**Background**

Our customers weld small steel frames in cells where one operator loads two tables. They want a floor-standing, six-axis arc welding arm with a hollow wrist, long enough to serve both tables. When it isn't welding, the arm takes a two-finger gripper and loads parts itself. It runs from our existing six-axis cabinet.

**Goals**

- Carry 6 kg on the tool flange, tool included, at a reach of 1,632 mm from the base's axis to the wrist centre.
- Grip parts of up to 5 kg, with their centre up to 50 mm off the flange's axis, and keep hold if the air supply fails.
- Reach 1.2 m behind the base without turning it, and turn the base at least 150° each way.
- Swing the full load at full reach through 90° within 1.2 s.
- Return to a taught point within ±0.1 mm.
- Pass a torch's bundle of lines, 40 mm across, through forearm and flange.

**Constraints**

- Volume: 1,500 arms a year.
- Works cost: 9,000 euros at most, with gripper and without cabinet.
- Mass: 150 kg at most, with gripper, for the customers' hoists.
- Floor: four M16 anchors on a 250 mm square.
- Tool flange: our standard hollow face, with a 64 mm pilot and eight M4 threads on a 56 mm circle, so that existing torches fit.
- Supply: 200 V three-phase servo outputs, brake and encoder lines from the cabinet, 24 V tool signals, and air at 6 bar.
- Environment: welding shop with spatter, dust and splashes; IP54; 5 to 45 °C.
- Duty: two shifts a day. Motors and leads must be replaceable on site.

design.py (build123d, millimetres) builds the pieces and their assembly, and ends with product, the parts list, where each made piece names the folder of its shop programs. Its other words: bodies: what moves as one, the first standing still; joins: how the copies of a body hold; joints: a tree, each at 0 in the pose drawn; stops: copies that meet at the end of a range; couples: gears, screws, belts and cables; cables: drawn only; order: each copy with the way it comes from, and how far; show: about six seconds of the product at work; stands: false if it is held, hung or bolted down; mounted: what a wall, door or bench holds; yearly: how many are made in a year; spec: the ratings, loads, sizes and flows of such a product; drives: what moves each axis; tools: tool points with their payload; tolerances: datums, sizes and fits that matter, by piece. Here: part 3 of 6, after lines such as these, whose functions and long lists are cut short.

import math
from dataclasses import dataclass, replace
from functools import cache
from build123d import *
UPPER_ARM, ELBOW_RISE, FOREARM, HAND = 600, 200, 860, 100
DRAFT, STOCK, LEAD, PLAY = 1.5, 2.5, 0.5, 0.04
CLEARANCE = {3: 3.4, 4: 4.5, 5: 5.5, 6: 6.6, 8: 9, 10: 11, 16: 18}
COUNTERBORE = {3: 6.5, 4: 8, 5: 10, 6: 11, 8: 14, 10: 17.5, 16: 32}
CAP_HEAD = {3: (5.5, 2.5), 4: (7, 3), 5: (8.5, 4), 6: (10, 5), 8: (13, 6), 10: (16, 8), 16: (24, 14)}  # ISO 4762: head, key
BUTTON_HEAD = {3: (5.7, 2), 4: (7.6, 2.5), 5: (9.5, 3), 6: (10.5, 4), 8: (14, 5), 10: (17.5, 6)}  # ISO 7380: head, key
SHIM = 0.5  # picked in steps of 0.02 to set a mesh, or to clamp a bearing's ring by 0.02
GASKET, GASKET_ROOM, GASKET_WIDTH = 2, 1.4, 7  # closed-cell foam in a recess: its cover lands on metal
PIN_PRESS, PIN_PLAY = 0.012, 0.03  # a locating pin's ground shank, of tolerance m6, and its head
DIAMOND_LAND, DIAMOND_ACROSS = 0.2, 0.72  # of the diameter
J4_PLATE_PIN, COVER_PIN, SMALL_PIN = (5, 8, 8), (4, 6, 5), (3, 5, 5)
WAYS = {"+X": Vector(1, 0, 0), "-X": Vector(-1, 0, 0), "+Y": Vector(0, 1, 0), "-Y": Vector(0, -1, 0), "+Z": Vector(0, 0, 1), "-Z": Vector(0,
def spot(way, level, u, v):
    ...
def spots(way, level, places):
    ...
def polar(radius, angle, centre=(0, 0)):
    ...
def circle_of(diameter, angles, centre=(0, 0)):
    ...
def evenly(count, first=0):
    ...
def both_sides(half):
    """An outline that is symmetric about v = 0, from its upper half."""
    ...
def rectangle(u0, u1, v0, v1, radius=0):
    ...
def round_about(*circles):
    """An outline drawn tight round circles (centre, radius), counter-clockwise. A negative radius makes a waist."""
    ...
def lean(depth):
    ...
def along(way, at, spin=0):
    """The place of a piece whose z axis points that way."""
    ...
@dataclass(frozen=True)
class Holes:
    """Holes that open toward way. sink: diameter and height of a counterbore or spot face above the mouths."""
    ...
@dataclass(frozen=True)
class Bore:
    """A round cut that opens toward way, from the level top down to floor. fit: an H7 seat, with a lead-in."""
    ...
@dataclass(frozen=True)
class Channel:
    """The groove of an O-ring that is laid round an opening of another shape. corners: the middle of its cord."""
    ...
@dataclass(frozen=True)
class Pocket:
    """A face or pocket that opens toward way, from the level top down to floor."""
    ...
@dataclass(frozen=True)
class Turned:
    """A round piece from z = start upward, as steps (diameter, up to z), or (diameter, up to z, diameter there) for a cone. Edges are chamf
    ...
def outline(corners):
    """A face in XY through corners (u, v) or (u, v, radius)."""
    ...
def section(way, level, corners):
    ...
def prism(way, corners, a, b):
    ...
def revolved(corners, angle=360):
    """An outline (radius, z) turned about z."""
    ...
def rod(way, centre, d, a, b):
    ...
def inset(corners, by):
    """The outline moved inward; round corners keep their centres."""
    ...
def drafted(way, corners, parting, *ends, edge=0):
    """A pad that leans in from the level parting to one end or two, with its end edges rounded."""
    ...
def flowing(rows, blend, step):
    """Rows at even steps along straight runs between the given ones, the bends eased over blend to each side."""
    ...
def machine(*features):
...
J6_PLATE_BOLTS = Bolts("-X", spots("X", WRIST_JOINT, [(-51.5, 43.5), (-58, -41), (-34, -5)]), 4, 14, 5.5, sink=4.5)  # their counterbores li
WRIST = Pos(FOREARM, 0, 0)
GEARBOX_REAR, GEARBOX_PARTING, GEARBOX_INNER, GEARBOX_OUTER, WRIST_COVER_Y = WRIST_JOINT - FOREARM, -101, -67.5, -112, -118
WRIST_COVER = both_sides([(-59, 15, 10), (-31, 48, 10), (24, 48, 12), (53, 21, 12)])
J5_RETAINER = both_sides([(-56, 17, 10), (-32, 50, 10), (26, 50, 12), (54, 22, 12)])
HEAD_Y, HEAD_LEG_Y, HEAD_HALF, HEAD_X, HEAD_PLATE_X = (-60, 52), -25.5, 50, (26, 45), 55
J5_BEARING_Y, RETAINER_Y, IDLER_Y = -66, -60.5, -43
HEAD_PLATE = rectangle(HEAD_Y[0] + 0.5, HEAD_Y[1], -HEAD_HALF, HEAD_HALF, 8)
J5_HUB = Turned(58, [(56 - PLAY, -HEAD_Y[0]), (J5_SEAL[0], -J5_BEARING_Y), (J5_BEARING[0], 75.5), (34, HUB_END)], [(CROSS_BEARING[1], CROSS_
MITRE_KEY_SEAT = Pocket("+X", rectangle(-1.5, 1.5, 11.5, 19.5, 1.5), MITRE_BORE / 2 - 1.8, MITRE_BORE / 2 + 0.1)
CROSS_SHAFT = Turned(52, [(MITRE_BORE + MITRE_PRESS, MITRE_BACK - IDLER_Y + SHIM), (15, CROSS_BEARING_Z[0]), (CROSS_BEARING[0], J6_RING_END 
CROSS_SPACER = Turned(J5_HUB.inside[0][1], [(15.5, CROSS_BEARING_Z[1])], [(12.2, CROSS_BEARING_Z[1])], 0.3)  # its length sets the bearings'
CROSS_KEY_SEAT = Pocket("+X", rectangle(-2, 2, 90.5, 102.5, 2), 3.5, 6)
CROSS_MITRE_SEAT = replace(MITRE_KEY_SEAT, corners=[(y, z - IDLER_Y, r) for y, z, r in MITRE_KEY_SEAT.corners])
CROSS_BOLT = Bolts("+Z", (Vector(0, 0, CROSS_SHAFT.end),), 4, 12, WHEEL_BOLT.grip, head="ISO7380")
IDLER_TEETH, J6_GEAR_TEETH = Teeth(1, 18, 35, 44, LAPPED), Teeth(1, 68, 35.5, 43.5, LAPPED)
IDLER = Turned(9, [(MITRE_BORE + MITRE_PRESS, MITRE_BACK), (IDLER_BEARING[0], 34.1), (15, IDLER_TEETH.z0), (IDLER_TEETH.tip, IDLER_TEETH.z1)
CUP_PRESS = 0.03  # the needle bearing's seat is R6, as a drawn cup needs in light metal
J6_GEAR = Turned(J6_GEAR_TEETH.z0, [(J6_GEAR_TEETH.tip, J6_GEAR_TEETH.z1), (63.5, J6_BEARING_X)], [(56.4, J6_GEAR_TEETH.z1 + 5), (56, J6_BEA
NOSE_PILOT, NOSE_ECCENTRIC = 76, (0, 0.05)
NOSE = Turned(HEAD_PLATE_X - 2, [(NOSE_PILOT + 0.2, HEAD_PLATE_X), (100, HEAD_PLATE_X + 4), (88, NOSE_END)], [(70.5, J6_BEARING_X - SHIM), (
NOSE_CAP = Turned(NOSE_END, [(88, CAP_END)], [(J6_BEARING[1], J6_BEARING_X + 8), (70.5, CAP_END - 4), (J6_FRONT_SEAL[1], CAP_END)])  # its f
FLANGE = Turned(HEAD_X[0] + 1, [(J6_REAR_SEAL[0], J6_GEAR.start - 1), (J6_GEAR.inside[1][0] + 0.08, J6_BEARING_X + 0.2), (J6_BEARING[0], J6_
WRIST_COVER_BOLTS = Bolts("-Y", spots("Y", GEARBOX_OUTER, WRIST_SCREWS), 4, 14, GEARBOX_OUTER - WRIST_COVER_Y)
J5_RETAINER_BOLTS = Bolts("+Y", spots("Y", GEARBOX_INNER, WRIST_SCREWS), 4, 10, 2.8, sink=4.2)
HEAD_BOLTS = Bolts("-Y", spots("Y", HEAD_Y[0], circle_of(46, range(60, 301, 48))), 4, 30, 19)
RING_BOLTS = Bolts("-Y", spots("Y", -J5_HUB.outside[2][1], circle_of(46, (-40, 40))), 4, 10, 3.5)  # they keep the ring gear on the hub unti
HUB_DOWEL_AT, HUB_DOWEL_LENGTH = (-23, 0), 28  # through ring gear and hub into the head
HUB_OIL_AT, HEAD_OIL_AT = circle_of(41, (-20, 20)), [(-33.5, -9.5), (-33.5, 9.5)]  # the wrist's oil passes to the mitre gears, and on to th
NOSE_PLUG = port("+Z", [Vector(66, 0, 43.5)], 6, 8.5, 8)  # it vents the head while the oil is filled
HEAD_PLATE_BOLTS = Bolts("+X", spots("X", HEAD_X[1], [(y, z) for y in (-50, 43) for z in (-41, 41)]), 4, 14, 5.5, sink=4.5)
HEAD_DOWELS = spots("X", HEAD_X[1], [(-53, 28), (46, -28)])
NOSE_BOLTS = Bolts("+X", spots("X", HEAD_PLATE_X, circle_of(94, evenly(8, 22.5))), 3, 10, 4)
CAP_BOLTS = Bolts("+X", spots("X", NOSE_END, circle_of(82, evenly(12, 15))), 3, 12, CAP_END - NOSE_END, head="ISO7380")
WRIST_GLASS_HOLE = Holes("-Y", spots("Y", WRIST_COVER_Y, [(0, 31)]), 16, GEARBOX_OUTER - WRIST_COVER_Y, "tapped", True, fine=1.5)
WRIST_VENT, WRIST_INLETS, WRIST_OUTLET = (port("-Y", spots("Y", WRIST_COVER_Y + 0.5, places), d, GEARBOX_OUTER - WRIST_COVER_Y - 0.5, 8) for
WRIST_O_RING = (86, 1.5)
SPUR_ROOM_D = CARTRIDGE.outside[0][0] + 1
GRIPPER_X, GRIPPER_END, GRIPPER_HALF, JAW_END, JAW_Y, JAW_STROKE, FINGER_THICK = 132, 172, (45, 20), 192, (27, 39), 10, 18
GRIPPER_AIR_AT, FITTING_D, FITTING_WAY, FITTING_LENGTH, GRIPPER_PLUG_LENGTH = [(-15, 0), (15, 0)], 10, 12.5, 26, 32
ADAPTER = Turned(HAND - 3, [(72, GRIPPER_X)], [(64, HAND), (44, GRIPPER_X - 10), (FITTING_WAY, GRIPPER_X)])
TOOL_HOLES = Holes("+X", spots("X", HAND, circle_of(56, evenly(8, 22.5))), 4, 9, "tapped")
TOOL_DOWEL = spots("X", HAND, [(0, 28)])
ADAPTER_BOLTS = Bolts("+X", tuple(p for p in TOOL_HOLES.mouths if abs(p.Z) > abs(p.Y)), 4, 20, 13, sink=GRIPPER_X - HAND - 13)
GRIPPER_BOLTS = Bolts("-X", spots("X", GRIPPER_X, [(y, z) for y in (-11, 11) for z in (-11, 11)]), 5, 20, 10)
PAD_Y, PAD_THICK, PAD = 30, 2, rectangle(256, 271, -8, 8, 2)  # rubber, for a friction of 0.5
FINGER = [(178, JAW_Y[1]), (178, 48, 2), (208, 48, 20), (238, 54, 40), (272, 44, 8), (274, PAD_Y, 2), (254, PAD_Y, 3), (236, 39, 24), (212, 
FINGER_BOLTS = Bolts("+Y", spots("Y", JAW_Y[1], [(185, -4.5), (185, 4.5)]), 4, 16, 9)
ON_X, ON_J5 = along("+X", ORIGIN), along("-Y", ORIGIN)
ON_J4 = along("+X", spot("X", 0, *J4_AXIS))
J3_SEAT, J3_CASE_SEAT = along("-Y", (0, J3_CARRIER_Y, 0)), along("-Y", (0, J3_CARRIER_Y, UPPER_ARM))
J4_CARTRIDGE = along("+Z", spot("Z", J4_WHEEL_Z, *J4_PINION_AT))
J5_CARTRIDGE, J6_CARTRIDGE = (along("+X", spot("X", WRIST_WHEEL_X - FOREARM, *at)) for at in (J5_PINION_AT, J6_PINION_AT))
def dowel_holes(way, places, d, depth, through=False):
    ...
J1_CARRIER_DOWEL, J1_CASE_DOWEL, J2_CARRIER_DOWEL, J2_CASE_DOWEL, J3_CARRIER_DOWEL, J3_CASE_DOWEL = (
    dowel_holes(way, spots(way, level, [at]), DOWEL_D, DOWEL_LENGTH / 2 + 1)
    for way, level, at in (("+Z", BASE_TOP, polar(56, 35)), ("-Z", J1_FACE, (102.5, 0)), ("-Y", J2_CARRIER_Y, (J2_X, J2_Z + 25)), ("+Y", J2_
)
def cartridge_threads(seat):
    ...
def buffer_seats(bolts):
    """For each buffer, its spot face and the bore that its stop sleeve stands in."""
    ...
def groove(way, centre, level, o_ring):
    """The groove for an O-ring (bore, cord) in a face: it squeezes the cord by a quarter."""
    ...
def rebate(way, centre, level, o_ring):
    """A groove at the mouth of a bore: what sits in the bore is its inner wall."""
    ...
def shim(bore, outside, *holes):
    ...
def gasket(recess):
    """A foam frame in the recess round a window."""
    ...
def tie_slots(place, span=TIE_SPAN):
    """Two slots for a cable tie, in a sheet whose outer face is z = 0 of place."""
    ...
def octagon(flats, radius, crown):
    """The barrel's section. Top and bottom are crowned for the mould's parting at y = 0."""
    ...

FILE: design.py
@cache
def elbow_outside():
    rear, front, (low, high) = BARREL_REAR - 4.5, BARREL_FRONT + 4.5, SPUR_BOX_Z
    with BuildPart() as barrel:
        loft([section("X", x, octagon(flats, radius, 1)) for x, flats, radius in ((rear - 1, BARREL_FLATS, 14), (BARREL_KNEE, BARREL_FLATS, 14), (front + 1, NOSE_FLATS - 3, 56))], ruled=True)
        add(drafted("Y", rectangle(rear, front, 90, 310), 0, -100, 100), mode=Mode.INTERSECT)
    with BuildPart() as spur_box:
        add(drafted("Y", [(50, low - 4), (179, low - 4), (179, high + 1, 8), (72, high + 1, 10), (50, 92, 10)], 0, *SPUR_BOX_Y))
        add(prism("Z", [(40, -80), (177, -80, 34), (180, 0), (177, 72, 30), (40, 72)], 40, 120), mode=Mode.INTERSECT)
    with BuildPart() as elbow:
        add([barrel.part, spur_box.part])
        add(drafted("Y", rectangle(85, 163, 90, 150), 0, -56, 56, edge=18))  # neck
        add(drafted("Y", rectangle(-49, 62, SHELF_Z[0] - 1, SHELF_Z[1] + 1, 4), 0, -78, 46))
        add(drafted("Y", ELBOW_WALL, J3_MOTOR_Y + STOCK, J3_CARRIER_Y + 1, edge=3))
        add(J3_SEAT * revolved([(0, -5), (54, -5), (52, 3 + STOCK), (0, 3 + STOCK)]))
        add(drafted("Y", rectangle(99, 120, 29, 77, 6), -70, BRACKET_Y - STOCK))
        add(drafted("Y", round_about(*((at, J3_SIDE_BOSS_R) for at in J3_SIDE_BOSS)), -70, J3_SIDE_BOSS_Y, edge=2))
        add(drafted("Y", rectangle(54, 102, 64, 89, 5), 0, GUARD_Y[1] + STOCK))
        add(drafted("Y", rectangle(BARREL_PAD_X - 11, BARREL_PAD_X + 11, ELBOW_RISE - 35, ELBOW_RISE + 35, 8), 0, -BARREL_PAD_Y - STOCK, BARREL_PAD_Y + STOCK))
        add(drafted("Y", rectangle(*FEEDER_PAD[:2], 270, FEEDER_Z + STOCK, 2), 0, -FEEDER_PAD[2], FEEDER_PAD[2]))  # pad for the wire feeder
        add(rod("Y", SIGHT_GLASS_AT, 37, 70, SIGHT_GLASS_Y + 3))
        for x in (-29, 10):
            add(drafted("Y", rectangle(x - 11, x + 11, 60, SHELF_Z[1] + 6, 3), 0, -60, 50))
    return elbow.part


@cache
def elbow_core():
    with BuildPart() as core:
        add(ON_J4 * revolved([(0, 35), (72, 35), (72, SEAL_PLATE_X - STOCK), (61.5, SEAL_PLATE_X - STOCK), (61.5, 106), (70, 106, 4), (70, 155, 8), (47.5, 155), (47.5, 212), (0, 212)]))
    return core.part, rod("Z", J4_PINION_AT, 70, 30, J4_CEILING - STOCK)


J3_BOSS_FACE = Bore("-Y", (0, 0), 112, J3_CARRIER_Y - 3, J3_CARRIER_Y - 6)
J3_CARRIER_PILOT = Bore("-Y", (0, 0), J3_REDUCER.carrier, J3_CARRIER_Y, J3_BOSS_FACE.floor, fit=True)
J3_CARRIER_GROOVE = groove("-Y", (0, 0), J3_CARRIER_Y, (78, 2))
BRACKET_FACE = Pocket("-Y", rectangle(98, 130, 20, 86), BRACKET_Y, BRACKET_Y - 3)
BARREL_FACES = [Pocket(way, rectangle(BARREL_PAD_X - 16, BARREL_PAD_X + 16, ELBOW_RISE - 42, ELBOW_RISE + 42), side * BARREL_PAD_Y, side * (BARREL_PAD_Y + 3)) for way, side in (("-Y", -1), ("+Y", 1))]
BARREL_HOLES = [[Holes(way, spots("Y", side * BARREL_PAD_Y, [(BARREL_PAD_X, ELBOW_RISE + up * z) for up in (-1, 1)]), d, depth, "tapped") for z, d, depth in ((24, 6, 11), (8, 4, 8))] for way, side in (("-Y", -1), ("+Y", 1))]
J3_MOTOR_FACE = Pocket("+Y", rectangle(-70, 48.5, -70, 48.5, 10.5), J3_MOTOR_Y, J3_MOTOR_Y + 3)
J3_MOTOR_PILOT = Bore("+Y", (0, 0), J3_MOTOR.pilot[0], J3_MOTOR_Y - 3.5, J3_MOTOR_Y, fit=True)
J3_GEAR_WAY = Bore("+Y", (0, 0), 30, J3_CARRIER_Y - 1, J3_MOTOR_PILOT.floor)
GUARD_FACE = Pocket("+Y", rectangle(46, 110, 56, 97), GUARD_Y[1], GUARD_Y[1] + 3)
SHELF_HOLES = Holes("+Y", spots("Y", 48, [(x, 70) for x in (-29, 10)]), 6, 12, "tapped", sink=(14, 3))
BARREL_REAR_FACE = Bore("-X", J4_AXIS, 190, BARREL_REAR, BARREL_REAR - 5, island=130)
CABLE_ROOM = Bore("-X", J4_AXIS, 150, SEAL_PLATE_X, BARREL_REAR, island=110)
CABLE_NOTCH = Pocket("-X", [polar(math.hypot(r, w), NOTCH_ANGLE + math.degrees(math.atan2(w, r)), J4_AXIS) for r, w, _ in rectangle(60, 104, -NOTCH_HALF, NOTCH_HALF)], NOTCH_FLOOR, BARREL_REAR)
SEAL_PLATE_PILOT = Bore("-X", J4_AXIS, 128, 107, SEAL_PLATE_X, fit=True)
BARREL_FRONT_FACE = Bore("+X", J4_AXIS, 160, BARREL_FRONT, BARREL_FRONT + 12, island=84)
J4_RETAINER_GROOVE = rebate("+X", J4_AXIS, BARREL_FRONT, (J4_BEARING[1], 1.5))
J4_BEARING_SEAT = Bore("+X", J4_AXIS, J4_BEARING[1], J4_BEARING_X - SHIM, J4_RETAINER_GROOVE.floor, fit=True)
J4_HUB_WAY = Bore("+X", J4_AXIS, 108, 154, J4_BEARING_SEAT.floor)
SPUR_BOX_FACE = Pocket("-Z", [(50.5, -43, 10.2), (196, -43), (196, 96), (50.5, 96)], SPUR_BOX_Z[0], SHELF_Z[0] - 2)
J4_SPUR_ROOM = [Bore("-Z", at, d, J4_CEILING, SPUR_BOX_Z[0]) for at, d in ((J4_PINION_AT, 76), (J4_MOTOR_AT, 30))]
J4_CARTRIDGE_BORE = Bore("-Z", J4_PINION_AT, CARTRIDGE_D, 141, J4_CEILING, fit=True)
ELBOW_DOWEL_HOLES = dowel_holes("-Z", J4_PLATE_DOWELS, 5, 9)
REAR_DOWEL_HOLES = dowel_holes("-X", REAR_DOWELS, 4, 8)
FEEDER_FACE = Pocket("+Z", rectangle(FEEDER_PAD[0] - 4, FEEDER_PAD[1] + 4, -FEEDER_PAD[2] - 4, FEEDER_PAD[2] + 4), FEEDER_Z, FEEDER_Z + 3)
J4_FILL_HOLE = replace(J4_FILL_PLUG.tapped, sink=(18, 7))
J3_BUFFER_FACES, J3_BUFFER_SEATS = buffer_seats(J3_BUFFER_BOLT)
J3_SIDE_BOSS_HOLE = Holes("-Y", spots("Y", J3_SIDE_BOSS_Y, J3_SIDE_BOSS[:1]), 6, 12, "tapped")
J3_INLET_HOLE = replace(J3_INLET_PLUG.tapped, sink=(16, 3))
J3_INLET_WAY = Holes("-X", J3_INLET_PLUG.joint, 5, 42, through=True)


def make_elbow_housing():
    with BuildPart() as elbow:
        add(elbow_outside())
        add(elbow_core(), mode=Mode.SUBTRACT)
        machine(J3_BOSS_FACE, BRACKET_FACE, *BARREL_FACES, J3_MOTOR_FACE, GUARD_FACE, BARREL_REAR_FACE, BARREL_FRONT_FACE, SPUR_BOX_FACE, FEEDER_FACE, *J3_BUFFER_FACES)
        machine(J3_CARRIER_PILOT, J3_MOTOR_PILOT, CABLE_ROOM, J4_RETAINER_GROOVE, *J4_SPUR_ROOM, *J3_BUFFER_SEATS)
        machine(J3_GEAR_WAY, CABLE_NOTCH, SEAL_PLATE_PILOT, J4_BEARING_SEAT, J4_CARTRIDGE_BORE)
        machine(J3_CARRIER_BOLTS.clear, J3_MOTOR_BOLTS.tapped, J4_PLATE_BOLTS.tapped, ELBOW_DOWEL_HOLES, cartridge_threads(J4_CARTRIDGE))
        machine(J4_RETAINER_BOLTS.tapped, SEAL_PLATE_BOLTS.tapped, REAR_COVER_BOLTS.tapped, GUARD_BOLTS.tapped, BRACKET_BOLTS.tapped)
        machine(J3_BUFFER_BOLT.tapped, SIGHT_GLASS_HOLE, J4_FILL_HOLE, J3_INLET_HOLE, SHELF_HOLES, FEEDER_HOLES, J3_SIDE_BOSS_HOLE, *BARREL_HOLES[0], *BARREL_HOLES[1])
        machine(J3_CARRIER_GROOVE, J3_CARRIER_DOWEL, REAR_DOWEL_HOLES, J4_HUB_WAY, J3_INLET_WAY)
    return elbow.part


def motor_seat(way, centre, face, through):
    """The pilot recess of a 60 mm motor in a face, and the way for its pinion."""
    floor = face - 3 * sum(WAYS[way])
    return Bore(way, centre, WRIST_MOTOR.pilot[0], floor, face, fit=True), Bore(way, centre, 25, through, floor)


J4_MOTOR_SEAT = motor_seat("-Z", J4_MOTOR_AT, J4_PLATE_Z, SPUR_BOX_Z[0])
J4_PLATE_CHANNEL = Channel("+Z", round_about((J4_PINION_AT, 40.5), (J4_MOTOR_AT, 17.5)), SPUR_BOX_Z[0])
J4_PLATE_HOLES = [J4_MOTOR_BOLTS.tapped, J4_PLATE_BOLTS.clear, J4_DRAIN_PLUG.tapped, dowel_holes("-Z", tuple(p - Vector(0, 0, 10) for p in J4_PLATE_DOWELS), 5, 10, True)]


def make_j4_motor_plate():
    with BuildPart() as plate:
        extrude(section("Z", J4_PLATE_Z, J4_PLATE), SPUR_BOX_Z[0] - J4_PLATE_Z, dir=(0, 0, 1))
        machine(*J4_MOTOR_SEAT, J4_PLATE_CHANNEL, *J4_PLATE_HOLES)
    return plate.part


def make_motor_pinion():
    with BuildPart() as pinion:
        turn(MOTOR_PINION)
        machine(PINION_TEETH, PINION_KEYWAY)
    return pinion.part


def make_j4_wheel():
    with BuildPart() as wheel:
        turn(J4_WHEEL)
        machine(J4_WHEEL_TEETH, WHEEL_KEYWAY)
    return wheel.part


def make_wrist_wheel():
    with BuildPart() as wheel:
        turn(WRIST_WHEEL)
        machine(WRIST_WHEEL_TEETH, WHEEL_KEYWAY)
    return wheel.part


def make_wheel_washer():
    with BuildPart() as washer:
        turn(WHEEL_WASHER)
    return washer.part


def make_cartridge():
    with BuildPart() as cartridge:
        turn(CARTRIDGE)
        machine(CARTRIDGE_BOLTS.clear)
    return cartridge.part


def make_pinion_spacer():
    with BuildPart() as spacer:
        turn(PINION_SPACER)
    return spacer.part


def make_cartridge_shim():
    return shim(CARTRIDGE_D + 0.2, CARTRIDGE.outside[0][0], CARTRIDGE_BOLTS.clear.within(Pos(0, 0, CARTRIDGE_FLANGE - SHIM)))


def make_j4_outer_shim():
    return shim(J4_HUB_WAY.d, J4_BEARING[1] - 0.3)


def make_j4_inner_shim():
    return shim(J4_BEARING[0] + 0.3, J4_BEARING[0] + 5)


SPINDLE_HOLES = Holes("+X", FOREARM_BOLTS.joint, CLEARANCE[5], FOREARM_ROOT - RING_WEB_X[1], through=True).within(ON_X)
SPINDLE_DOWEL_HOLE = dowel_holes("+X", spots("X", FOREARM_ROOT, [SPINDLE_DOWEL_AT]), SPINDLE_DOWEL[0], FOREARM_ROOT - RING_WEB_X[1], True)


def make_j4_spindle():
    with BuildPart() as spindle:
        turn(SPINDLE)
        machine(SPINDLE_HOLES, SPINDLE_DOWEL_HOLE.within(ON_X))
    return spindle.part


def make_j4_retainer():
    with BuildPart() as retainer:
        turn(J4_RETAINER)
        machine(J4_RETAINER_BOLTS.clear.within(ON_J4))
    return retainer.part


def make_seal_plate():
    with BuildPart() as plate:
        turn(SEAL_PLATE)
        machine(SEAL_PLATE_BOLTS.clear.within(ON_J4))
    return plate.part


REAR_COVER = [corner for corner in octagon(BARREL_FLATS - 2, 14, 0) if corner[0]]
REAR_COVER_BORE = Bore("-X", J4_AXIS, CONDUIT_PILOT, BARREL_REAR, REAR_COVER_X, fit=True)
REAR_COVER_HOLES = [REAR_COVER_BOLTS.clear, CONDUIT_BOLTS.tapped, dowel_holes("+X", REAR_DOWELS, 4, BARREL_REAR - REAR_COVER_X, True)]


def make_rear_cover():
    """Both its faces go on with flange sealant, which is not drawn"""
    with BuildPart() as cover:
        extrude(section("X", REAR_COVER_X, REAR_COVER), BARREL_REAR - REAR_COVER_X, dir=(1, 0, 0))
        machine(REAR_COVER_BORE, *REAR_COVER_HOLES)
    return cover.part


def make_conduit():
    with BuildPart() as conduit:
        turn(CONDUIT)
    return conduit.part


def make_conduit_flange():
    with BuildPart() as flange:
        turn(CONDUIT_FLANGE)
        machine(CONDUIT_BOLTS.clear.within(ON_J4))
    return flange.part


def make_conduit_bush():
    with BuildPart() as bush:
        turn(CONDUIT_BUSH)
    return bush.part


def make_conduit_liner():
    with BuildPart() as liner:
        turn(CONDUIT_LINER)
        machine(Pocket("+Z", rectangle(0, LINER_BORE, -LINER_GAP / 2, LINER_GAP / 2), *LINER_X))
    return liner.part


TOOL_SOCKET_HOLE, AIR_OUTLET_HOLES = (Holes("+Y", spots("Y", GUARD_Y[1] + BRACKET_THICK, places), thread.d + 0.3, BRACKET_THICK, through=True) for places, thread in zip(([TOOL_SOCKET_AT], AIR_OUTLETS_AT), PANEL_THREADS))


def make_elbow_guard():
    t, bend, y = BRACKET_THICK, BRACKET_BEND, GUARD_Y[1]
    front, bottom, top, rear = GUARD_X[1] - t - bend, GUARD_Z[0] + t + bend, GUARD_Z[1], GUARD_X[0]
    side = [(rear, bottom), (front - 4, bottom), (front - 4, bottom + 4), (front, bottom + 4), (front, top), (front - 4, top), (front - 4, top + 4), (front + 8, top + 4, 3), (168, 50, 1.5), (100, 50, 3), (100, 86, 4), (rear, 86, 4)]
    far = GUARD_Y[0] + t + bend
    with BuildPart() as guard:
        extrude(section("Y", y, side), t, dir=(0, 1, 0))
        add(fold((front, y, bottom + 4), (front, y, top), (0, -1, 0), 90, y - bend - far, t, bend))
        add(fold((front + bend, far, bottom + 4), (front + bend, far, top), (-1, 0, 0), 90, 24, t, bend))
        add(fold((rear, y, bottom), (front - 4, y, bottom), (0, -1, 0), 90, y - bend - far - 2, t, bend))
        machine(GUARD_BOLTS.clear, TOOL_SOCKET_HOLE, AIR_OUTLET_HOLES)
    return guard.part


SLEEVE_TIE_SEAT, SLEEVE_TIE_SPAN = along("-Z", spot("Z", BRACKET_TOP + BRACKET_BEND, *SLEEVE_TIE_AT), 90 - SLEEVE_SLANT), SLEEVE_D + 1


def make_cable_bracket():
    t, bend, y = BRACKET_THICK, BRACKET_BEND, BRACKET_Y
    low, high = (126, 2), (167, 43)
    with BuildPart() as bracket:
        extrude(section("Y", y, [(101, 27, 4), low, high, (163, 47), (176, 60, 6), (176, BRACKET_TOP), (114, BRACKET_TOP), (114, BRACKET_TOP - 5, 2), (101, BRACKET_TOP - 5, 4)]), t, dir=(0, -1, 0))
        add(fold(spot("Y", y, *high), spot("Y", y, *low), (0, 1, 0), 90, GUARD_Y[1] - y - bend - 2, t, bend))
        add(fold((176, y - t, BRACKET_TOP), (114, y - t, BRACKET_TOP), (0, -1, 0), 90, BRACKET_TAB, t, bend))
        add(tie_slots(SLEEVE_TIE_SEAT, SLEEVE_TIE_SPAN), mode=Mode.SUBTRACT)
        machine(BRACKET_BOLTS.clear, Pocket("-Y", [(128, 22, 2.5), (132, 18, 2.5), (156, 42, 2.5), (152, 46, 2.5)], y, y - t))
    return bracket.part


# ================================================================ forearm
def forearm_section(left, left_half, left_top, right, right_half, right_top, half=FOREARM_HALF):
    """Both sides are crowned for the mould's parting at z = 0."""
    return both_sides([(left, 0), (left - lean(left_half), left_half, 10), (left_top, half, 10), (right_top, half, 10), (right + lean(right_half), right_half, 8), (right, 0)])


@cache
def forearm_outside():
    with BuildPart() as forearm:
        add(Solid.make_loft([section("X", x, forearm_section(*sizes)).outer_wire() for x, *sizes in flowing(FOREARM_ROWS, 16, 16)]))
        add(drafted("Z", rectangle(FOREARM_ROWS[0][0] + 0.1, FOREARM_ROWS[-1][0] + 0.4, -140, 80), 0, -60, 60), mode=Mode.INTERSECT)
        add(forearm_open_side(), mode=Mode.SUBTRACT)
    return forearm.part


def forearm_open_side():
    return drafted("Z", inset([(MOUTH_X, RIB_Y, 6), (760, RIB_Y), (760, 70), (MOUTH_X, 70)], -1.3), 0, -58, 58)


@cache
def forearm_core():
    w, inside = FOREARM_WALL, FOREARM_HALF - FOREARM_WALL
    rows = [(x, a - w, b - 2, c - 2, d + w + 3, e - 2, f + 3, inside) for x, a, b, c, d, e, f in flowing(FOREARM_ROWS, 16, 16)[2:18]]
    passage = lambda left, half, top: both_sides([(left, half, 6), (top, inside - 0.5, 6), (-4, inside - 0.5, 4), (RIB_Y, 35, 4), (WEB_Y, 18, 8)])
    bay = both_sides([(BAY_Y[0], inside + 0.3, 4), (BAY_Y[1], inside + 0.3, 20)])
    beside_web = both_sides([(BAY_Y[0] - 0.2, 20.5, 10), (RIB_Y - 6, 37.5, 3), (RIB_Y - 6, inside + 0.1, 3), (BAY_Y[0] - 10, inside + 0.1)])
    (x0, x1), mouth, cored = BULKHEAD_X, BULKHEAD_HOLE / 2 + BULKHEAD_LEAD, BULKHEAD_CORE / 2
    bush_way = [(0, x0 - 2), (mouth, x0 - 2), (mouth, x0), (cored, x0 + mouth - cored), (cored, x1 + 1), (0, x1 + 1)]
    with BuildPart() as core:
        add(Solid.make_loft([section("X", x, forearm_section(*sizes)).outer_wire() for x, *sizes in rows]))
        add(prism("X", rectangle(BULKHEAD_Y, 70, -60, 60), BULKHEAD_X[0], BAY_X + 10), mode=Mode.SUBTRACT)
        add([rod("X", (0, 0), SPINDLE_BORE - 5, 140, rows[0][0] + 4), ON_X * revolved(bush_way)])
        add(Solid.make_loft([section("X", x, passage(*sizes)).outer_wire() for x, *sizes in ((BULKHEAD_X[1], 42.5, 19, 19), (750, 35, 28, 17))], ruled=True))
        add(prism("X", bay, BAY_X, 750))
        add([prism("X", beside_web, *span) for span in ((BAY_X - 2, CASE_FOOT_X - 2), (CASE_PAD_END, FOREARM_END - 22))])
        add(prism("Y", rectangle(MOTOR_COVER_X[0] + 4, MOTOR_COVER_X[1] - 3, -inside + 1, inside - 1, 6), SEAM_Y + 6, -135))
        add(prism("Y", SIDE_WINDOW, -100, -135))
        add([prism("Y", rectangle(p.X - 8, p.X + 6.5, *sorted((p.Z * 38 / 42, p.Z * 1.3)), 3), SEAM_Y + 15, SEAM_Y - STOCK) for p in MOTOR_COVER_BOLTS.joint], mode=Mode.SUBTRACT)  # bosses
        add(prism("Y", both_sides([(CASE_FOOT_X - 2, 60), (CASE_PAD_END - 4, 60), (CASE_PAD_END - 4, 40), (CASE_PAD_END, 40)]), BAY_Y[0] + 2, CASE_PAD_Y - 2), mode=Mode.SUBTRACT)  # pad for the J5 gear case
        add(prism("X", rectangle(-140, OUTER_LUG_Y, OUTER_BOLT_AT[1] - OUTER_LUG_HALF, OUTER_BOLT_AT[1] + OUTER_LUG_HALF, 3), OUTER_WRIST_BOLT.heads[0].X - STOCK, FOREARM_ROWS[-1][0]), mode=Mode.SUBTRACT)  # lug for the outer wrist bolt
    return core.part


FOREARM_ROOT_FACE = Bore("-X", (0, 0), 124, FOREARM_ROOT, FOREARM_ROOT - 7, island=50)
FOREARM_GROOVES = [rebate("-X", (0, 0), FOREARM_ROOT, (SPINDLE_PILOT, 1)), groove("-X", (0, 0), FOREARM_ROOT, (89, 1.5))]  # on both sides of the bolts, whose heads lie in oil
FOREARM_PILOT = Bore("-X", (0, 0), SPINDLE_PILOT, FOREARM_ROOT + 6, FOREARM_GROOVES[0].floor, fit=True)
FOREARM_LEAD_WAY = Bore("-X", (0, 0), SPINDLE_BORE, FOREARM_ROOT + 30, FOREARM_PILOT.floor)
BULKHEAD_SEAT = Bore("-X", (0, 0), BULKHEAD_HOLE, BULKHEAD_X[1] + 0.5, BULKHEAD_X[0])
ROOT_DOWEL_HOLE = dowel_holes("-X", SPINDLE_DOWEL_HOLE.mouths, SPINDLE_DOWEL[0], SPINDLE_DOWEL_OUT + 1)
FOREARM_END_FACE = Pocket("+X", rectangle(-130, 2, -62, 62), FOREARM_END, FOREARM_END + 4)  # the wrist goes on with flange sealant, which is not drawn
FOREARM_SEAM = Pocket("-Y", rectangle(*MOTOR_COVER_X, -66, 66), SEAM_Y, -120)
FOREARM_SIDE_FACE = Pocket("-Y", rectangle(MOTOR_COVER_X[1] - 12, FOREARM_END + 14, -46, 46), SIDE_Y, -119)
SIDE_RECESS = Pocket("-Y", inset(SIDE_WINDOW, -GASKET_WIDTH), SIDE_Y + GASKET_ROOM, SIDE_Y)
CASE_PAD = Pocket("-Y", rectangle(CASE_FOOT_X - 14, CASE_PAD_END + 2, -43.5, 43.5, 8.1), CASE_PAD_Y, CASE_PAD_Y - 3)
PAD_DOWEL_HOLES = dowel_holes("-Y", spots("Y", CASE_PAD_Y, FOOT_DOWELS), PULL_DOWEL[0], 10)

OUTER_BOLT_SEAT = Pocket("-Y", rectangle(OUTER_WRIST_BOLT.heads[0].X - 14, OUTER_WRIST_BOLT.heads[0].X, OUTER_BOLT_AT[1] - 13, OUTER_BOLT_AT[1] + 13, 4.5), OUTER_LUG_Y + 1, SIDE_Y)
OUTER_BOLT_HOLE = replace(OUTER_WRIST_BOLT.clear, depth=FOREARM_END - OUTER_WRIST_BOLT.heads[0].X)
FOREARM_DOWEL_HOLES = dowel_holes("+X", spots("X", FOREARM_END, WRIST_DOWELS), 4, 8)
SIDE_COVER_HOLES = replace(SIDE_COVER_BOLTS.tapped, depth=11)


def make_forearm():
    with BuildPart() as forearm:
        add(forearm_outside())
        add(forearm_core(), mode=Mode.SUBTRACT)
        machine(FOREARM_ROOT_FACE, FOREARM_END_FACE, FOREARM_SEAM, CASE_PAD)
        machine(*FOREARM_GROOVES, FOREARM_SIDE_FACE)
        machine(FOREARM_PILOT, SIDE_RECESS, BULKHEAD_SEAT)
        machine(OUTER_BOLT_SEAT, OUTER_BOLT_HOLE)
        machine(FOREARM_LEAD_WAY, ROOT_DOWEL_HOLE, PAD_DOWEL_HOLES, CLIP_BOLTS.clear)
        machine(FOREARM_BOLTS.tapped, WRIST_BOLTS.tapped, FOREARM_DOWEL_HOLES, MOTOR_COVER_BOLTS.tapped, SIDE_COVER_HOLES, SIDE_PLUG.tapped, CASE_BOLTS.tapped)
    return forearm.part


def motor_cover_loft(wall):
    """Rows: x, y of the side, half its height, y where the top ends."""
    x0, x1 = MOTOR_COVER_X
    rows = [(x0 - 3, -104.5, 30, -96), (436, -118, 26, -98), (x1 + 3, -118, 26, -98)]
    half = lambda side, high, top: [(SEAM_Y + STOCK + wall, FOREARM_HALF + 0.1 - wall), (top + 0.4 * wall, FOREARM_HALF - 0.3 - wall, 7 - wall), (side + wall, high - 0.4 * wall, 16 - wall)]
    return Solid.make_loft([section("X", x, both_sides(half(*sizes))).outer_wire() for x, *sizes in flowing(rows, 12, 13)])


@cache
def motor_cover_hollow():
    x0, x1 = MOTOR_COVER_X
    with BuildPart() as hollow:
        add(motor_cover_loft(4))
        add(drafted("Y", rectangle(x0 + 16, x1 + 20, -60, 60), SEAM_Y + 8, -125), mode=Mode.INTERSECT)
        add([Solid.make_loft([section("Y", y, rectangle(p.X - 8 - e, p.X + 12 + e, *sorted((p.Z * (36.5 - e) / 42, p.Z * 1.3)), 3)).outer_wire() for y, e in ((SEAM_Y + 9, 0), (-120, 1.2))]) for p in MOTOR_COVER_BOLTS.joint], mode=Mode.SUBTRACT)
    return hollow.part


@cache
def motor_cover_casting():
    x0, x1 = MOTOR_COVER_X
    with BuildPart() as cover:
        add(motor_cover_loft(0))
        add(drafted("Y", rectangle(x0 - 1, x1 + 2, -60, 60), SEAM_Y + STOCK, -125), mode=Mode.INTERSECT)
        add(motor_cover_hollow(), mode=Mode.SUBTRACT)
    return cover.part


MOTOR_COVER_FACE = Pocket("+Y", rectangle(MOTOR_COVER_X[0] - 12, MOTOR_COVER_X[1] + 14, -62, 62), SEAM_Y, SEAM_Y + 3)
MOTOR_COVER_ENDS = [Pocket(way, rectangle(-120, SEAM_Y, -52, 52), x - out * STRIP_ROOM, x + out * 6) for way, out, x in zip(("-X", "+X"), (-1, 1), MOTOR_COVER_X)]
MOTOR_COVER_RAILS = [Pocket("+Y", rectangle(MOTOR_COVER_X[0] - 12, MOTOR_COVER_X[1] + 14, *sorted((side * (FOREARM_HALF - 4.5), side * 62))), SEAM_Y - STRIP_ROOM, SEAM_Y) for side in (-1, 1)]  # its bosses land on metal


def make_motor_cover():
    with BuildPart() as cover:
        add(motor_cover_casting())
        machine(MOTOR_COVER_FACE, *MOTOR_COVER_ENDS)
        machine(MOTOR_COVER_BOLTS.clear, *MOTOR_COVER_RAILS)
    return cover.part


def make_cover_strip():
    """Foam tape, stuck on along the motor cover's rails and over both its ends."""
    (x0, x1), top, face = (end.floor for end in MOTOR_COVER_ENDS), FOREARM_HALF - 0.7, SEAM_Y - STRIP_ROOM
    arches = [([(SEAM_Y + 10, top), (-93.5, top, 6), (-103, 30, 12)], x0, x0 - STRIP_THICK), ([(SEAM_Y + 10, top), (-97.5, top, 6), (SIDE_Y - 0.8, 26, 15)], x1, x1 + STRIP_THICK)]
    with BuildPart() as strip:
        add([prism("X", both_sides(half), a, b) - prism("X", inset(both_sides(half), STRIP_WIDTH), a, b) for half, a, b in arches])
        add(prism("Y", rectangle(x0 - 5, x1 + 5, -60, 60), face, SEAM_Y + 12), mode=Mode.SUBTRACT)
        add([prism("Y", rectangle(x0 - STRIP_THICK, x1 + STRIP_THICK, side * top, side * (top - STRIP_WIDTH)), face, face + STRIP_THICK) for side in (-1, 1)])
    return strip.part


def make_side_gasket():
    return gasket(SIDE_RECESS)


def make_side_cover():
    with BuildPart() as cover:
        extrude(section("Y", SIDE_Y, rectangle(*SIDE_COVER_X, -SIDE_COVER_HALF, SIDE_COVER_HALF, 4)), SIDE_COVER_THICK, dir=(0, -1, 0))
        machine(SIDE_COVER_BOLTS.clear)
    return cover.part


CASE_BACK = Pocket("-X", rectangle(-125, CASE_FOOT_Y, -60, 60), J5_MOTOR_X, CASE_FOOT_X)
J5_MOTOR_SEAT = motor_seat("-X", J5_MOTOR_AT, J5_MOTOR_X, CASE_FRONT)
CASE_ROOM = [Bore("+X", J5_PINION_AT, WRIST_WHEEL_TEETH.tip + 1.5, DRIVE_SHAFT_X - 1, CASE_FRONT), Bore("+X", J5_PINION_AT, WHEEL_WASHER.outside[0][0] + 1, DRIVE_SHAFT_X - 6, DRIVE_SHAFT_X - 1)]
KEEPER_SEAT = Bore("+X", J5_PINION_AT, 35.4, CASE_FRONT - SHIM, CASE_FRONT)
CASE_DOWEL_HOLES = dowel_holes("+X", LID_DOWELS, 3, 6)
FOOT_DOWEL_HOLES = dowel_holes("+Y", PAD_DOWEL_HOLES.mouths, PULL_DOWEL[0] - FOOT_PRESS, CASE_PAD_Y - CASE_FOOT_Y, True)
NIPPLE_HOLE = Holes("-Y", spots("Y", NIPPLE_Y, [NIPPLE_AT]), 6, 8, "tapped", sink=(10, 5))
GREASE_WAY = Holes("-Y", NIPPLE_HOLE.mouths, 3, 16, through=True)


def make_gear_case():
    with BuildPart() as case:
        extrude(section("X", CASE_FOOT_X, GEAR_CASE), CASE_FRONT - CASE_FOOT_X, dir=(1, 0, 0))
        machine(CASE_BACK, *CASE_ROOM)
        machine(*J5_MOTOR_SEAT, KEEPER_SEAT, J5_MOTOR_BOLTS.tapped, LID_BOLTS.tapped, CASE_DOWEL_HOLES, CASE_BOLTS.clear, FOOT_DOWEL_HOLES, NIPPLE_HOLE)
        machine(GREASE_WAY)
    return case.part


def make_bearing_keeper():
    """It shuts the drive shaft's bearing into the lid."""
    return shim(LID_BORES[1].d, KEEPER_SEAT.d - 0.2)


LID_BORES = [Bore("-X", J5_PINION_AT, SHAFT_BEARING[1], CASE_FRONT + SHAFT_BEARING[2], CASE_FRONT, fit=True), Bore("-X", J5_PINION_AT, 16.5, LID_FRONT, CASE_FRONT + SHAFT_BEARING[2])]
LID_SEAL_SEAT = Bore("+X", J5_PINION_AT, LID_SEAL[1], LID_FRONT - LID_SEAL[2], LID_FRONT, fit=True)
LID_CHANNEL = Channel("-X", round_about((J5_PINION_AT, 18.7), (J5_MOTOR_AT, 14.5)), CASE_FRONT, 1, 1.5)
LID_HOLES = [LID_BOLTS.clear, dowel_holes("-X", LID_DOWELS, 3, LID_FRONT - CASE_FRONT, True), LID_PLUG.tapped]


def make_case_lid():
    with BuildPart() as lid:
        extrude(section("X", CASE_FRONT, CASE_LID), LID_FRONT - CASE_FRONT, dir=(1, 0, 0))
        machine(*LID_BORES, LID_CHANNEL, *LID_HOLES)
        machine(LID_SEAL_SEAT)
    return lid.part


DRIVE_SHAFT_PILOT = Holes("+Z", (Vector(0, 0, DRIVE_SHAFT.end),), DRIVE_HEX + 0.2, DRIVE_HEX_DEPTH + 3)


def make_drive_shaft():
    with BuildPart() as shaft:
        turn(DRIVE_SHAFT)
        machine(WHEEL_BOLT.tapped, DRIVE_SHAFT_PILOT, KEY_SEAT)
        with BuildSketch(Plane.XY.offset(DRIVE_SHAFT.end)):
            RegularPolygon(DRIVE_HEX / 2, 6, major_radius=False)
        extrude(amount=-DRIVE_HEX_DEPTH, mode=Mode.SUBTRACT)
    return shaft.part


J6_MOTOR_SEAT = motor_seat("-X", J6_MOTOR_AT, FOREARM_END, WRIST_JOINT)
SHAFT_SEAL_SEAT = [Bore("+X", J5_PINION_AT, SHAFT_SEAL[1], WRIST_JOINT - SHAFT_SEAL[2], WRIST_JOINT, fit=True), Bore("+X", J5_PINION_AT, 12, FOREARM_END, WRIST_JOINT - SHAFT_SEAL[2])]
J6_PLATE_CHANNEL = Channel("+X", round_about((J5_PINION_AT, SPUR_ROOM_D / 2 + 2), (J6_MOTOR_AT, 15), (J6_PINION_AT, SPUR_ROOM_D / 2 + 2), (OUTER_BOLT_AT, -5.5)), WRIST_JOINT)
J6_PLATE_HOLES = [J6_MOTOR_BOLTS.tapped, J6_PLATE_BOLTS.clear, Holes("-X", (*WRIST_BOLTS.joint, spot("X", FOREARM_END, *OUTER_BOLT_AT)), CLEARANCE[6], 10, through=True), dowel_holes("-X", spots("X", FOREARM_END, WRIST_DOWELS), 4, 10, True)]


def make_j6_motor_plate():
    with BuildPart() as plate:
        extrude(section("X", FOREARM_END, BEAM), WRIST_JOINT - FOREARM_END, dir=(1, 0, 0))
        machine(*J6_MOTOR_SEAT, *SHAFT_SEAL_SEAT, J6_PLATE_CHANNEL, *J6_PLATE_HOLES)
    return plate.part


# ================================================================ wrist
@cache
def gearbox_outside():
    rear, parting, h = GEARBOX_REAR - 5, GEARBOX_PARTING, FOREARM_HALF + 0.5
    with BuildPart() as flange:
        add(prism("X", both_sides([(WEB_Y, 18), (RIB_Y, 35), (RIB_Y, h - 2), (-70, h - 1)]), rear - 2, -100))
        add(drafted("Y", rectangle(rear, -111, -60, 60), parting, 0), mode=Mode.INTERSECT)
    with BuildPart() as gearbox:
        add(drafted("Y", both_sides([(rear, h), (28, h, 30), (57, 22, 30)]), parting, GEARBOX_INNER + STOCK))
        loft([section("Y", y, corners) for y, corners in ((parting, both_sides([(rear, h), (28, h, 30), (57, 22, 30)])), (-104, both_sides([(rear + 0.1, h - 0.4), (27.8, h - 0.4, 30), (56.6, 21.8, 30)])), (BEAM_Y, both_sides([(rear + 0.5, 34), (18, 34, 20), (38, 14, 20)])))], ruled=True)
        add(drafted("Y", inset(WRIST_COVER, -1.5), parting, GEARBOX_OUTER - STOCK))
        loft([section("Y", y, rectangle(rear + lean(y - parting) + 0.01, x, -z, z)) for y, x, z in ((-67, -70, h - 1), (-44, -103, h - 1.6))], ruled=True)
        add(flange.part)
    return gearbox.part


def gearbox_core():
    return ON_J5 * revolved([(0, 45), (38, 45), (38, 80), (39.5, 80), (39.5, 135), (0, 135)])


GEARBOX_REAR_FACE = Pocket("-X", rectangle(-130, 2, -62, 62), GEARBOX_REAR, GEARBOX_REAR - 7)
WRIST_CEILING = WRIST_WHEEL_X - FOREARM + CARTRIDGE_FLANGE
BETWEEN_PINIONS = tuple((a + b) / 2 for a, b in zip(J5_PINION_AT, J6_PINION_AT))  # the thin web between the two rooms is cut away
WRIST_SPUR_ROOM = [Bore("-X", at, d, WRIST_CEILING, GEARBOX_REAR) for at, d in ((J5_PINION_AT, SPUR_ROOM_D), (J6_PINION_AT, SPUR_ROOM_D), (J6_MOTOR_AT, 26), (BETWEEN_PINIONS, 20))]
WRIST_CARTRIDGE_BORES = [Bore("-X", at, CARTRIDGE_D, WRIST_CEILING - CARTRIDGE_FLANGE + CARTRIDGE_END + 1, WRIST_CEILING, fit=True) for at in (J5_PINION_AT, J6_PINION_AT)]
PINION_WAYS = Holes("-X", spots("X", WRIST_CARTRIDGE_BORES[0].floor, [J5_PINION_AT, J6_PINION_AT]), 16, 30, through=True)
GEARBOX_INNER_FACE = Pocket("+Y", [(-60, -66, 10), (72, -66), (72, 66), (-60, 66, 10)], GEARBOX_INNER, GEARBOX_INNER + 3)
GEARBOX_FLANGE_FACE = Pocket("+Y", rectangle(WRIST_BOLTS.heads[0].X - FOREARM, -95, -62, 62), -35, RIB_Y + 1)
J5_RETAINER_GROOVE = rebate("+Y", (0, 0), GEARBOX_INNER, WRIST_O_RING)
J5_BEARING_SEAT = Bore("+Y", (0, 0), J5_BEARING[1], J5_BEARING_Y - J5_BEARING[2] - SHIM, J5_RETAINER_GROOVE.floor, fit=True)
J5_RING_WAY = Bore("+Y", (0, 0), 81.5, -79, J5_BEARING_SEAT.floor)
COVER_SEAT = Pocket("-Y", both_sides([(-60, 15.5, 11), (-24, 62), (70, 62)]), GEARBOX_OUTER, BEAM_Y - 1)  # it runs out past the cast boss, and leaves no rim
RING_ROOM = Bore("-Y", (0, 0), 84, -78, GEARBOX_OUTER)
GEARBOX_REAR_HOLES = [J6_PLATE_BOLTS.tapped.within(WRIST), Holes("-X", spots("X", GEARBOX_REAR, [(p.Y, p.Z) for p in WRIST_BOLTS.joint]), CLEARANCE[6], 13, through=True), dowel_holes("-X", spots("X", GEARBOX_REAR, WRIST_DOWELS), 4, 8), cartridge_threads(J5_CARTRIDGE), cartridge_threads(J6_CARTRIDGE), OUTER_WRIST_BOLT.tapped.within(WRIST)]


def make_wrist_gearbox():
    with BuildPart() as gearbox:
        add(gearbox_outside())
        add(gearbox_core(), mode=Mode.SUBTRACT)
        machine(GEARBOX_REAR_FACE, GEARBOX_INNER_FACE, GEARBOX_FLANGE_FACE, COVER_SEAT)
        machine(*WRIST_SPUR_ROOM, J5_RETAINER_GROOVE, RING_ROOM)
        machine(*WRIST_CARTRIDGE_BORES, J5_BEARING_SEAT)
        machine(J5_RING_WAY)
        machine(PINION_WAYS, *GEARBOX_REAR_HOLES, WRIST_COVER_BOLTS.tapped, J5_RETAINER_BOLTS.tapped)
    return gearbox.part


WRIST_COVER_GROOVE = groove("+Y", (0, 0), GEARBOX_OUTER, WRIST_O_RING)
WRIST_COVER_HOLES = [WRIST_COVER_BOLTS.clear, WRIST_GLASS_HOLE, *(replace(plug.tapped, sink=(COUNTERBORE[plug.d] + 3, 1)) for plug in (WRIST_VENT, WRIST_INLETS, WRIST_OUTLET))]
WRIST_COVER_EDGE = 1


def make_wrist_cover():
    with BuildPart() as cover:
        extrude(section("Y", GEARBOX_OUTER, WRIST_COVER), GEARBOX_OUTER - WRIST_COVER_Y, dir=(0, -1, 0))
        chamfer(cover.faces().sort_by(Axis.Y)[0].edges(), WRIST_COVER_EDGE)
        machine(WRIST_COVER_GROOVE, *WRIST_COVER_HOLES)
    return cover.part


J5_RETAINER_BORES = [Bore("-Y", (0, 0), J5_BEARING[1], J5_BEARING_Y + SHIM, GEARBOX_INNER, fit=True), Bore("-Y", (0, 0), 80.5, RETAINER_Y - 3, J5_BEARING_Y + SHIM), Bore("+Y", (0, 0), J5_SEAL[1], RETAINER_Y - J5_SEAL[2], RETAINER_Y, fit=True)]


def make_j5_retainer():
    with BuildPart() as retainer:
        extrude(section("Y", GEARBOX_INNER, J5_RETAINER), RETAINER_Y - GEARBOX_INNER, dir=(0, 1, 0))
        machine(*J5_RETAINER_BORES, J5_RETAINER_BOLTS.clear)
    return retainer.part


def make_j5_outer_shim():
    return shim(J5_RING_WAY.d, J5_BEARING[1] - 0.3)


def make_j5_inner_shim():
    return shim(J5_BEARING[0] + 0.3, J5_BEARING[0] + 5)


HUB_THICK = J5_HUB.outside[2][1] - J5_HUB.start
HUB_HOLES = [Holes("+Y", spots("Y", -J5_HUB.start, places), d, HUB_THICK, kind, True).within(ON_J5) for places, d, kind in (([(p.X, p.Z) for p in HEAD_BOLTS.joint], CLEARANCE[4], "drilled"), (HUB_OIL_AT, 4, "drilled"), ([HUB_DOWEL_AT], 4, "reamed"))]
HUB_THREADS = RING_BOLTS.tapped.within(ON_J5)


def make_j5_hub():
    with BuildPart() as hub:
        turn(J5_HUB)
        machine(*HUB_HOLES, HUB_THREADS)
    return hub.part


def make_cross_spacer():
    with BuildPart() as spacer:
        turn(CROSS_SPACER)
    return spacer.part


def make_cross_shaft():
    with BuildPart() as shaft:
        turn(CROSS_SHAFT)
        machine(CROSS_KEY_SEAT, CROSS_MITRE_SEAT, CROSS_BOLT.tapped)
    return shaft.part


@cache
def head_casting():
    front, outer = HEAD_X[1] + STOCK, HEAD_Y[0] - 4.5
    with BuildPart() as leg:
        add(prism("Y", both_sides([(-37, 25, 27), (30, HEAD_HALF - 1)]), outer - 1, 0))
        add(drafted("X", both_sides([(outer, HEAD_HALF + 0.3, 8), (-6, HEAD_HALF + 0.3), (-6, 44), (HEAD_LEG_Y + 1.5, 22)]), front, -45), mode=Mode.INTERSECT)
        add(prism("Z", [(-50, -80), (40, -80), (40, 0), (27, -6), (-20, -26), (-50, -27)], -70, 70), mode=Mode.INTERSECT)
    with BuildPart() as head:
        add(drafted("X", rectangle(outer, HEAD_Y[1] + 0.3, -HEAD_HALF - 0.3, HEAD_HALF + 0.3, 8), front, HEAD_X[0], edge=4))
        add(leg.part)
        add(ON_X * revolved([(0, 20), (23.5, 20), (22.5, front), (0, front)]), mode=Mode.SUBTRACT)
    return head.part


HEAD_FRONT_FACE = Pocket("+X", rectangle(-78, 64, -62, 62), HEAD_X[1], HEAD_X[1] + 3)
HEAD_GEAR_ROOM = [Bore("+X", at, d, 34, HEAD_X[1]) for at, d in (((0, 0), 73), ((IDLER_Y, 0), 23))]
HEAD_SEAL_SEAT = [Bore("+X", (0, 0), J6_REAR_SEAL[1], 29, 34, fit=True), Bore("+X", (0, 0), 58, 25, 29)]
IDLER_SEAT = [Bore("+X", (IDLER_Y, 0), IDLER_BEARING[1] - CUP_PRESS, 24, 34, fit=True), Bore("+X", (IDLER_Y, 0), 13.5, 20, 24)]
HEAD_HUB_FACE = Pocket("-Y", rectangle(-50, 60, -62, 62), HEAD_Y[0], HEAD_Y[0] - 7)
HEAD_HUB_PILOT = Bore("-Y", (0, 0), 56, -J5_HUB.start + 0.5, HEAD_Y[0], fit=True)
MITRE_ROOM = Pocket("-Y", [(-14.5, -14.5, 14.5), (21.5, -14.5, 5.5), (21.5, 14.5, 5.5), (-14.5, 14.5, 14.5)], -29, HEAD_HUB_PILOT.floor)
HEAD_HUB_GROOVE = groove("-Y", (0, 0), HEAD_Y[0], (60, 1.5))
HEAD_CHANNEL = Channel("+X", round_about(((0, 0), 39), ((IDLER_Y, 0), 13.7)), HEAD_X[1])
HEAD_DOWEL_HOLES = dowel_holes("+X", HEAD_DOWELS, 4, 7)
HEAD_THREADS = replace(HEAD_BOLTS.tapped, mouths=tuple(p + Vector(0, 2.5, 0) for p in HEAD_BOLTS.joint), depth=11)
HEAD_HUB_DOWEL_HOLE = dowel_holes("-Y", spots("Y", HEAD_HUB_PILOT.floor, [HUB_DOWEL_AT]), 4, 7.5)
HEAD_OIL_WAYS = Holes("+X", spots("X", HEAD_GEAR_ROOM[0].floor, HEAD_OIL_AT), 3, 15, through=True)


def make_wrist_head():
    with BuildPart() as head:
        add(head_casting())
        machine(HEAD_FRONT_FACE, HEAD_HUB_FACE)
        machine(*HEAD_GEAR_ROOM, HEAD_HUB_PILOT, HEAD_HUB_GROOVE, HEAD_CHANNEL)
        machine(HEAD_SEAL_SEAT[0], IDLER_SEAT[0], MITRE_ROOM)
        machine(HEAD_SEAL_SEAT[1], IDLER_SEAT[1], HEAD_THREADS, HEAD_PLATE_BOLTS.tapped, HEAD_DOWEL_HOLES, HEAD_HUB_DOWEL_HOLE, HEAD_OIL_WAYS)
    return head.part


HEAD_PLATE_FRONT = [Bore("+X", NOSE_ECCENTRIC, NOSE_PILOT, NOSE.start - 0.3, HEAD_PLATE_X, fit=True), Bore("+X", (0, 0), 65.5, HEAD_X[1], NOSE.start - 0.3), NOSE_BOLTS.tapped, HEAD_PLATE_BOLTS.clear]
HEAD_PLATE_REAR = [Bore("-X", (IDLER_Y, 0), IDLER_END_BEARING[1], IDLER.end + SHIM, HEAD_X[1], fit=True), dowel_holes("-X", HEAD_DOWELS, 4, 6)]
NOSE_GROOVE = groove("+X", (0, 0), HEAD_PLATE_X, (80, 1.5))


def make_head_plate():
    with BuildPart() as plate:
        extrude(section("X", HEAD_X[1], HEAD_PLATE), HEAD_PLATE_X - HEAD_X[1], dir=(1, 0, 0))
        machine(*HEAD_PLATE_FRONT, NOSE_GROOVE, *HEAD_PLATE_REAR)
    return plate.part


def make_idler():
    with BuildPart() as idler:
        turn(IDLER)
        machine(IDLER_TEETH, MITRE_KEY_SEAT)
    return idler.part


def make_idler_shim():
    """With the mitre shim on the cross shaft, it sets the mitre gears' mesh."""
    return shim(IDLER_END_BEARING[1] - 3.2, IDLER_END_BEARING[1] - 0.3)


def make_j6_shim():
    return shim(NOSE.inside[0][0] + 0.5, J6_BEARING[1] - 0.3)


def make_j6_gear():
    with BuildPart() as gear:
        turn(J6_GEAR)
        machine(J6_GEAR_TEETH)
    return gear.part


NOSE_HOLES = [NOSE_BOLTS.clear.within(ON_X), CAP_BOLTS.tapped.within(ON_X), replace(NOSE_PLUG.tapped, sink=(11, 1)).within(ON_X)]
NOSE_GROUND_PILOT = Bore("-Z", NOSE_ECCENTRIC, NOSE_PILOT + 2, HEAD_PLATE_X, NOSE.start, island=NOSE_PILOT - PLAY)


def make_wrist_nose():
    with BuildPart() as nose:
        turn(NOSE)
        machine(NOSE_GROUND_PILOT, *NOSE_HOLES)
    return nose.part

def make_nose_cap():
    with BuildPart() as cap:
        turn(NOSE_CAP)
        machine(CAP_BOLTS.clear.within(ON_X))
    return cap.part


TOOL_DOWEL_HOLE = dowel_holes("+X", TOOL_DOWEL, SMALL_PIN[0], 6)
FLANGE_HOLES = [TOOL_HOLES.within(ON_X), TOOL_DOWEL_HOLE.within(ON_X)]


def make_tool_flange():
    with BuildPart() as flange:
        turn(FLANGE)
        machine(*FLANGE_HOLES)
    return flange.part


# ================================================================ gripper
ADAPTER_HOLES = [h.within(ON_X) for h in (ADAPTER_BOLTS.clear, Holes("+X", GRIPPER_BOLTS.joint, CLEARANCE[5], 10, through=True), dowel_holes("-X", TOOL_DOWEL, 3, 6), Holes("+X", spots("X", GRIPPER_X, GRIPPER_AIR_AT), FITTING_WAY, 10, through=True))]


def make_adapter():
    with BuildPart() as adapter:
        turn(ADAPTER)
        machine(*ADAPTER_HOLES)
    return adapter.part


def make_finger():
    with BuildPart() as finger:
        extrude(section("Z", 0, FINGER), FINGER_THICK / 2, both=True)
        machine(FINGER_BOLTS.clear)
    return finger.part


def make_finger_pad():
    with BuildPart() as pad:
        extrude(section("Y", PAD_Y, PAD), PAD_THICK, dir=(0, -1, 0))
    return pad.part


# ================================================================ standard parts
def hexagon(flats, z0, z1):
    return prism("Z", circle_of(flats / math.cos(math.radians(30)), evenly(6)), z0, z1)


@cache
def make_screw(head, d, length):
    across, key = (CAP_HEAD if head == "ISO4762" else BUTTON_HEAD)[d]
    high, r = d if head == "ISO4762" else 0.55 * d, across / 2
    crown = [(r, 0.9 * high), (0.9 * r, high)] if head == "ISO4762" else [(r, 0.15 * high), (0.8 * r, 0.7 * high, 0.4 * d), (0.43 * r + 0.3, high)]
    with BuildPart() as screw:
        revolve(Plane.XZ * outline([(0, -length), (0.4 * d, -length), (d / 2, 0.1 * d - length), (d / 2, 0), (r, 0), *crown, (0, high)]), Axis.Z)
        add(hexagon(key, 0.45 * high, high), mode=Mode.SUBTRACT)
    return screw.part


@cache
def make_ring(bore, outside, width):
    with BuildPart() as ring:
        turn(Turned(0, [(outside, width)], [(bore, width)], 0))
    return ring.part


def make_drawn_cup(bore, outside, width):
    """A needle bearing in its free state: the seat presses its thin cup to size."""
    return make_ring(bore + PLAY, outside, width)


@cache
def make_dowel(d, length):
    with BuildPart() as dowel:
        turn(Turned(0, [(d, length)], lead=0.1 * d))
    return dowel.part


@cache
def make_round_pin(d, shank, head):
    """A shank to press in below z = 0, and a head that slides."""
    with BuildPart() as pin:
        turn(Turned(-shank, [(d + PIN_PRESS, 0), (d - PIN_PLAY, head)], lead=0.1 * d))
    return pin.part


@cache
def make_diamond_pin(d, shank, head, play=PIN_PLAY):
    """A round shank below z = 0, and a head that is relieved toward +x and -x."""
    land, across, tip = DIAMOND_LAND * d / 2, DIAMOND_ACROSS * d / 2, (d - play) / 2
    edge = math.sqrt(tip**2 - land**2)
    with BuildPart() as pin:
        turn(Turned(0, [(d - play, head)]))
        add(prism("Z", both_sides([(across, 0), (land, edge), (land, tip + 1), (-land, tip + 1), (-land, edge), (-across, 0)]), 0, head), mode=Mode.INTERSECT)
        turn(Turned(-shank, [(d + PIN_PRESS, 0)]))
    return pin.part


PULL_HOLE = Holes("+Z", (Vector(0, 0, PULL_DOWEL[1]),), PULL_THREAD, 6, "tapped")


@cache
def make_pull_dowel():
    with BuildPart() as dowel:
        add(make_dowel(PULL_DOWEL[0] + PIN_PRESS, PULL_DOWEL[1]))
        machine(PULL_HOLE)
    return dowel.part


PULL_PIN_HOLE = Holes("-Z", (Vector(0, 0, -PULL_PIN[1]),), PULL_THREAD, 5, "tapped")


def make_pull_pin():
    with BuildPart() as pin:
        add(make_diamond_pin(*PULL_PIN))
        machine(PULL_PIN_HOLE)
    return pin.part


def make_key(seat):
    """DIN 6885 A, in its seat."""
    with BuildPart() as key:
        extrude(section("X", seat.floor, seat.corners), 2 * seat.corners[0][2], dir=(1, 0, 0))
    return key.part


@cache
def make_thin_nut(d, flats):
    land = flats / 2 - 0.4
    with BuildPart() as nut:
        add(hexagon(flats, 0, 5))
        add(revolved([(d / 2, 0), (land, 0), (land + 2.6, 1.5), (land + 2.6, 3.5), (land, 5), (d / 2, 5)]), mode=Mode.INTERSECT)
    return nut.part
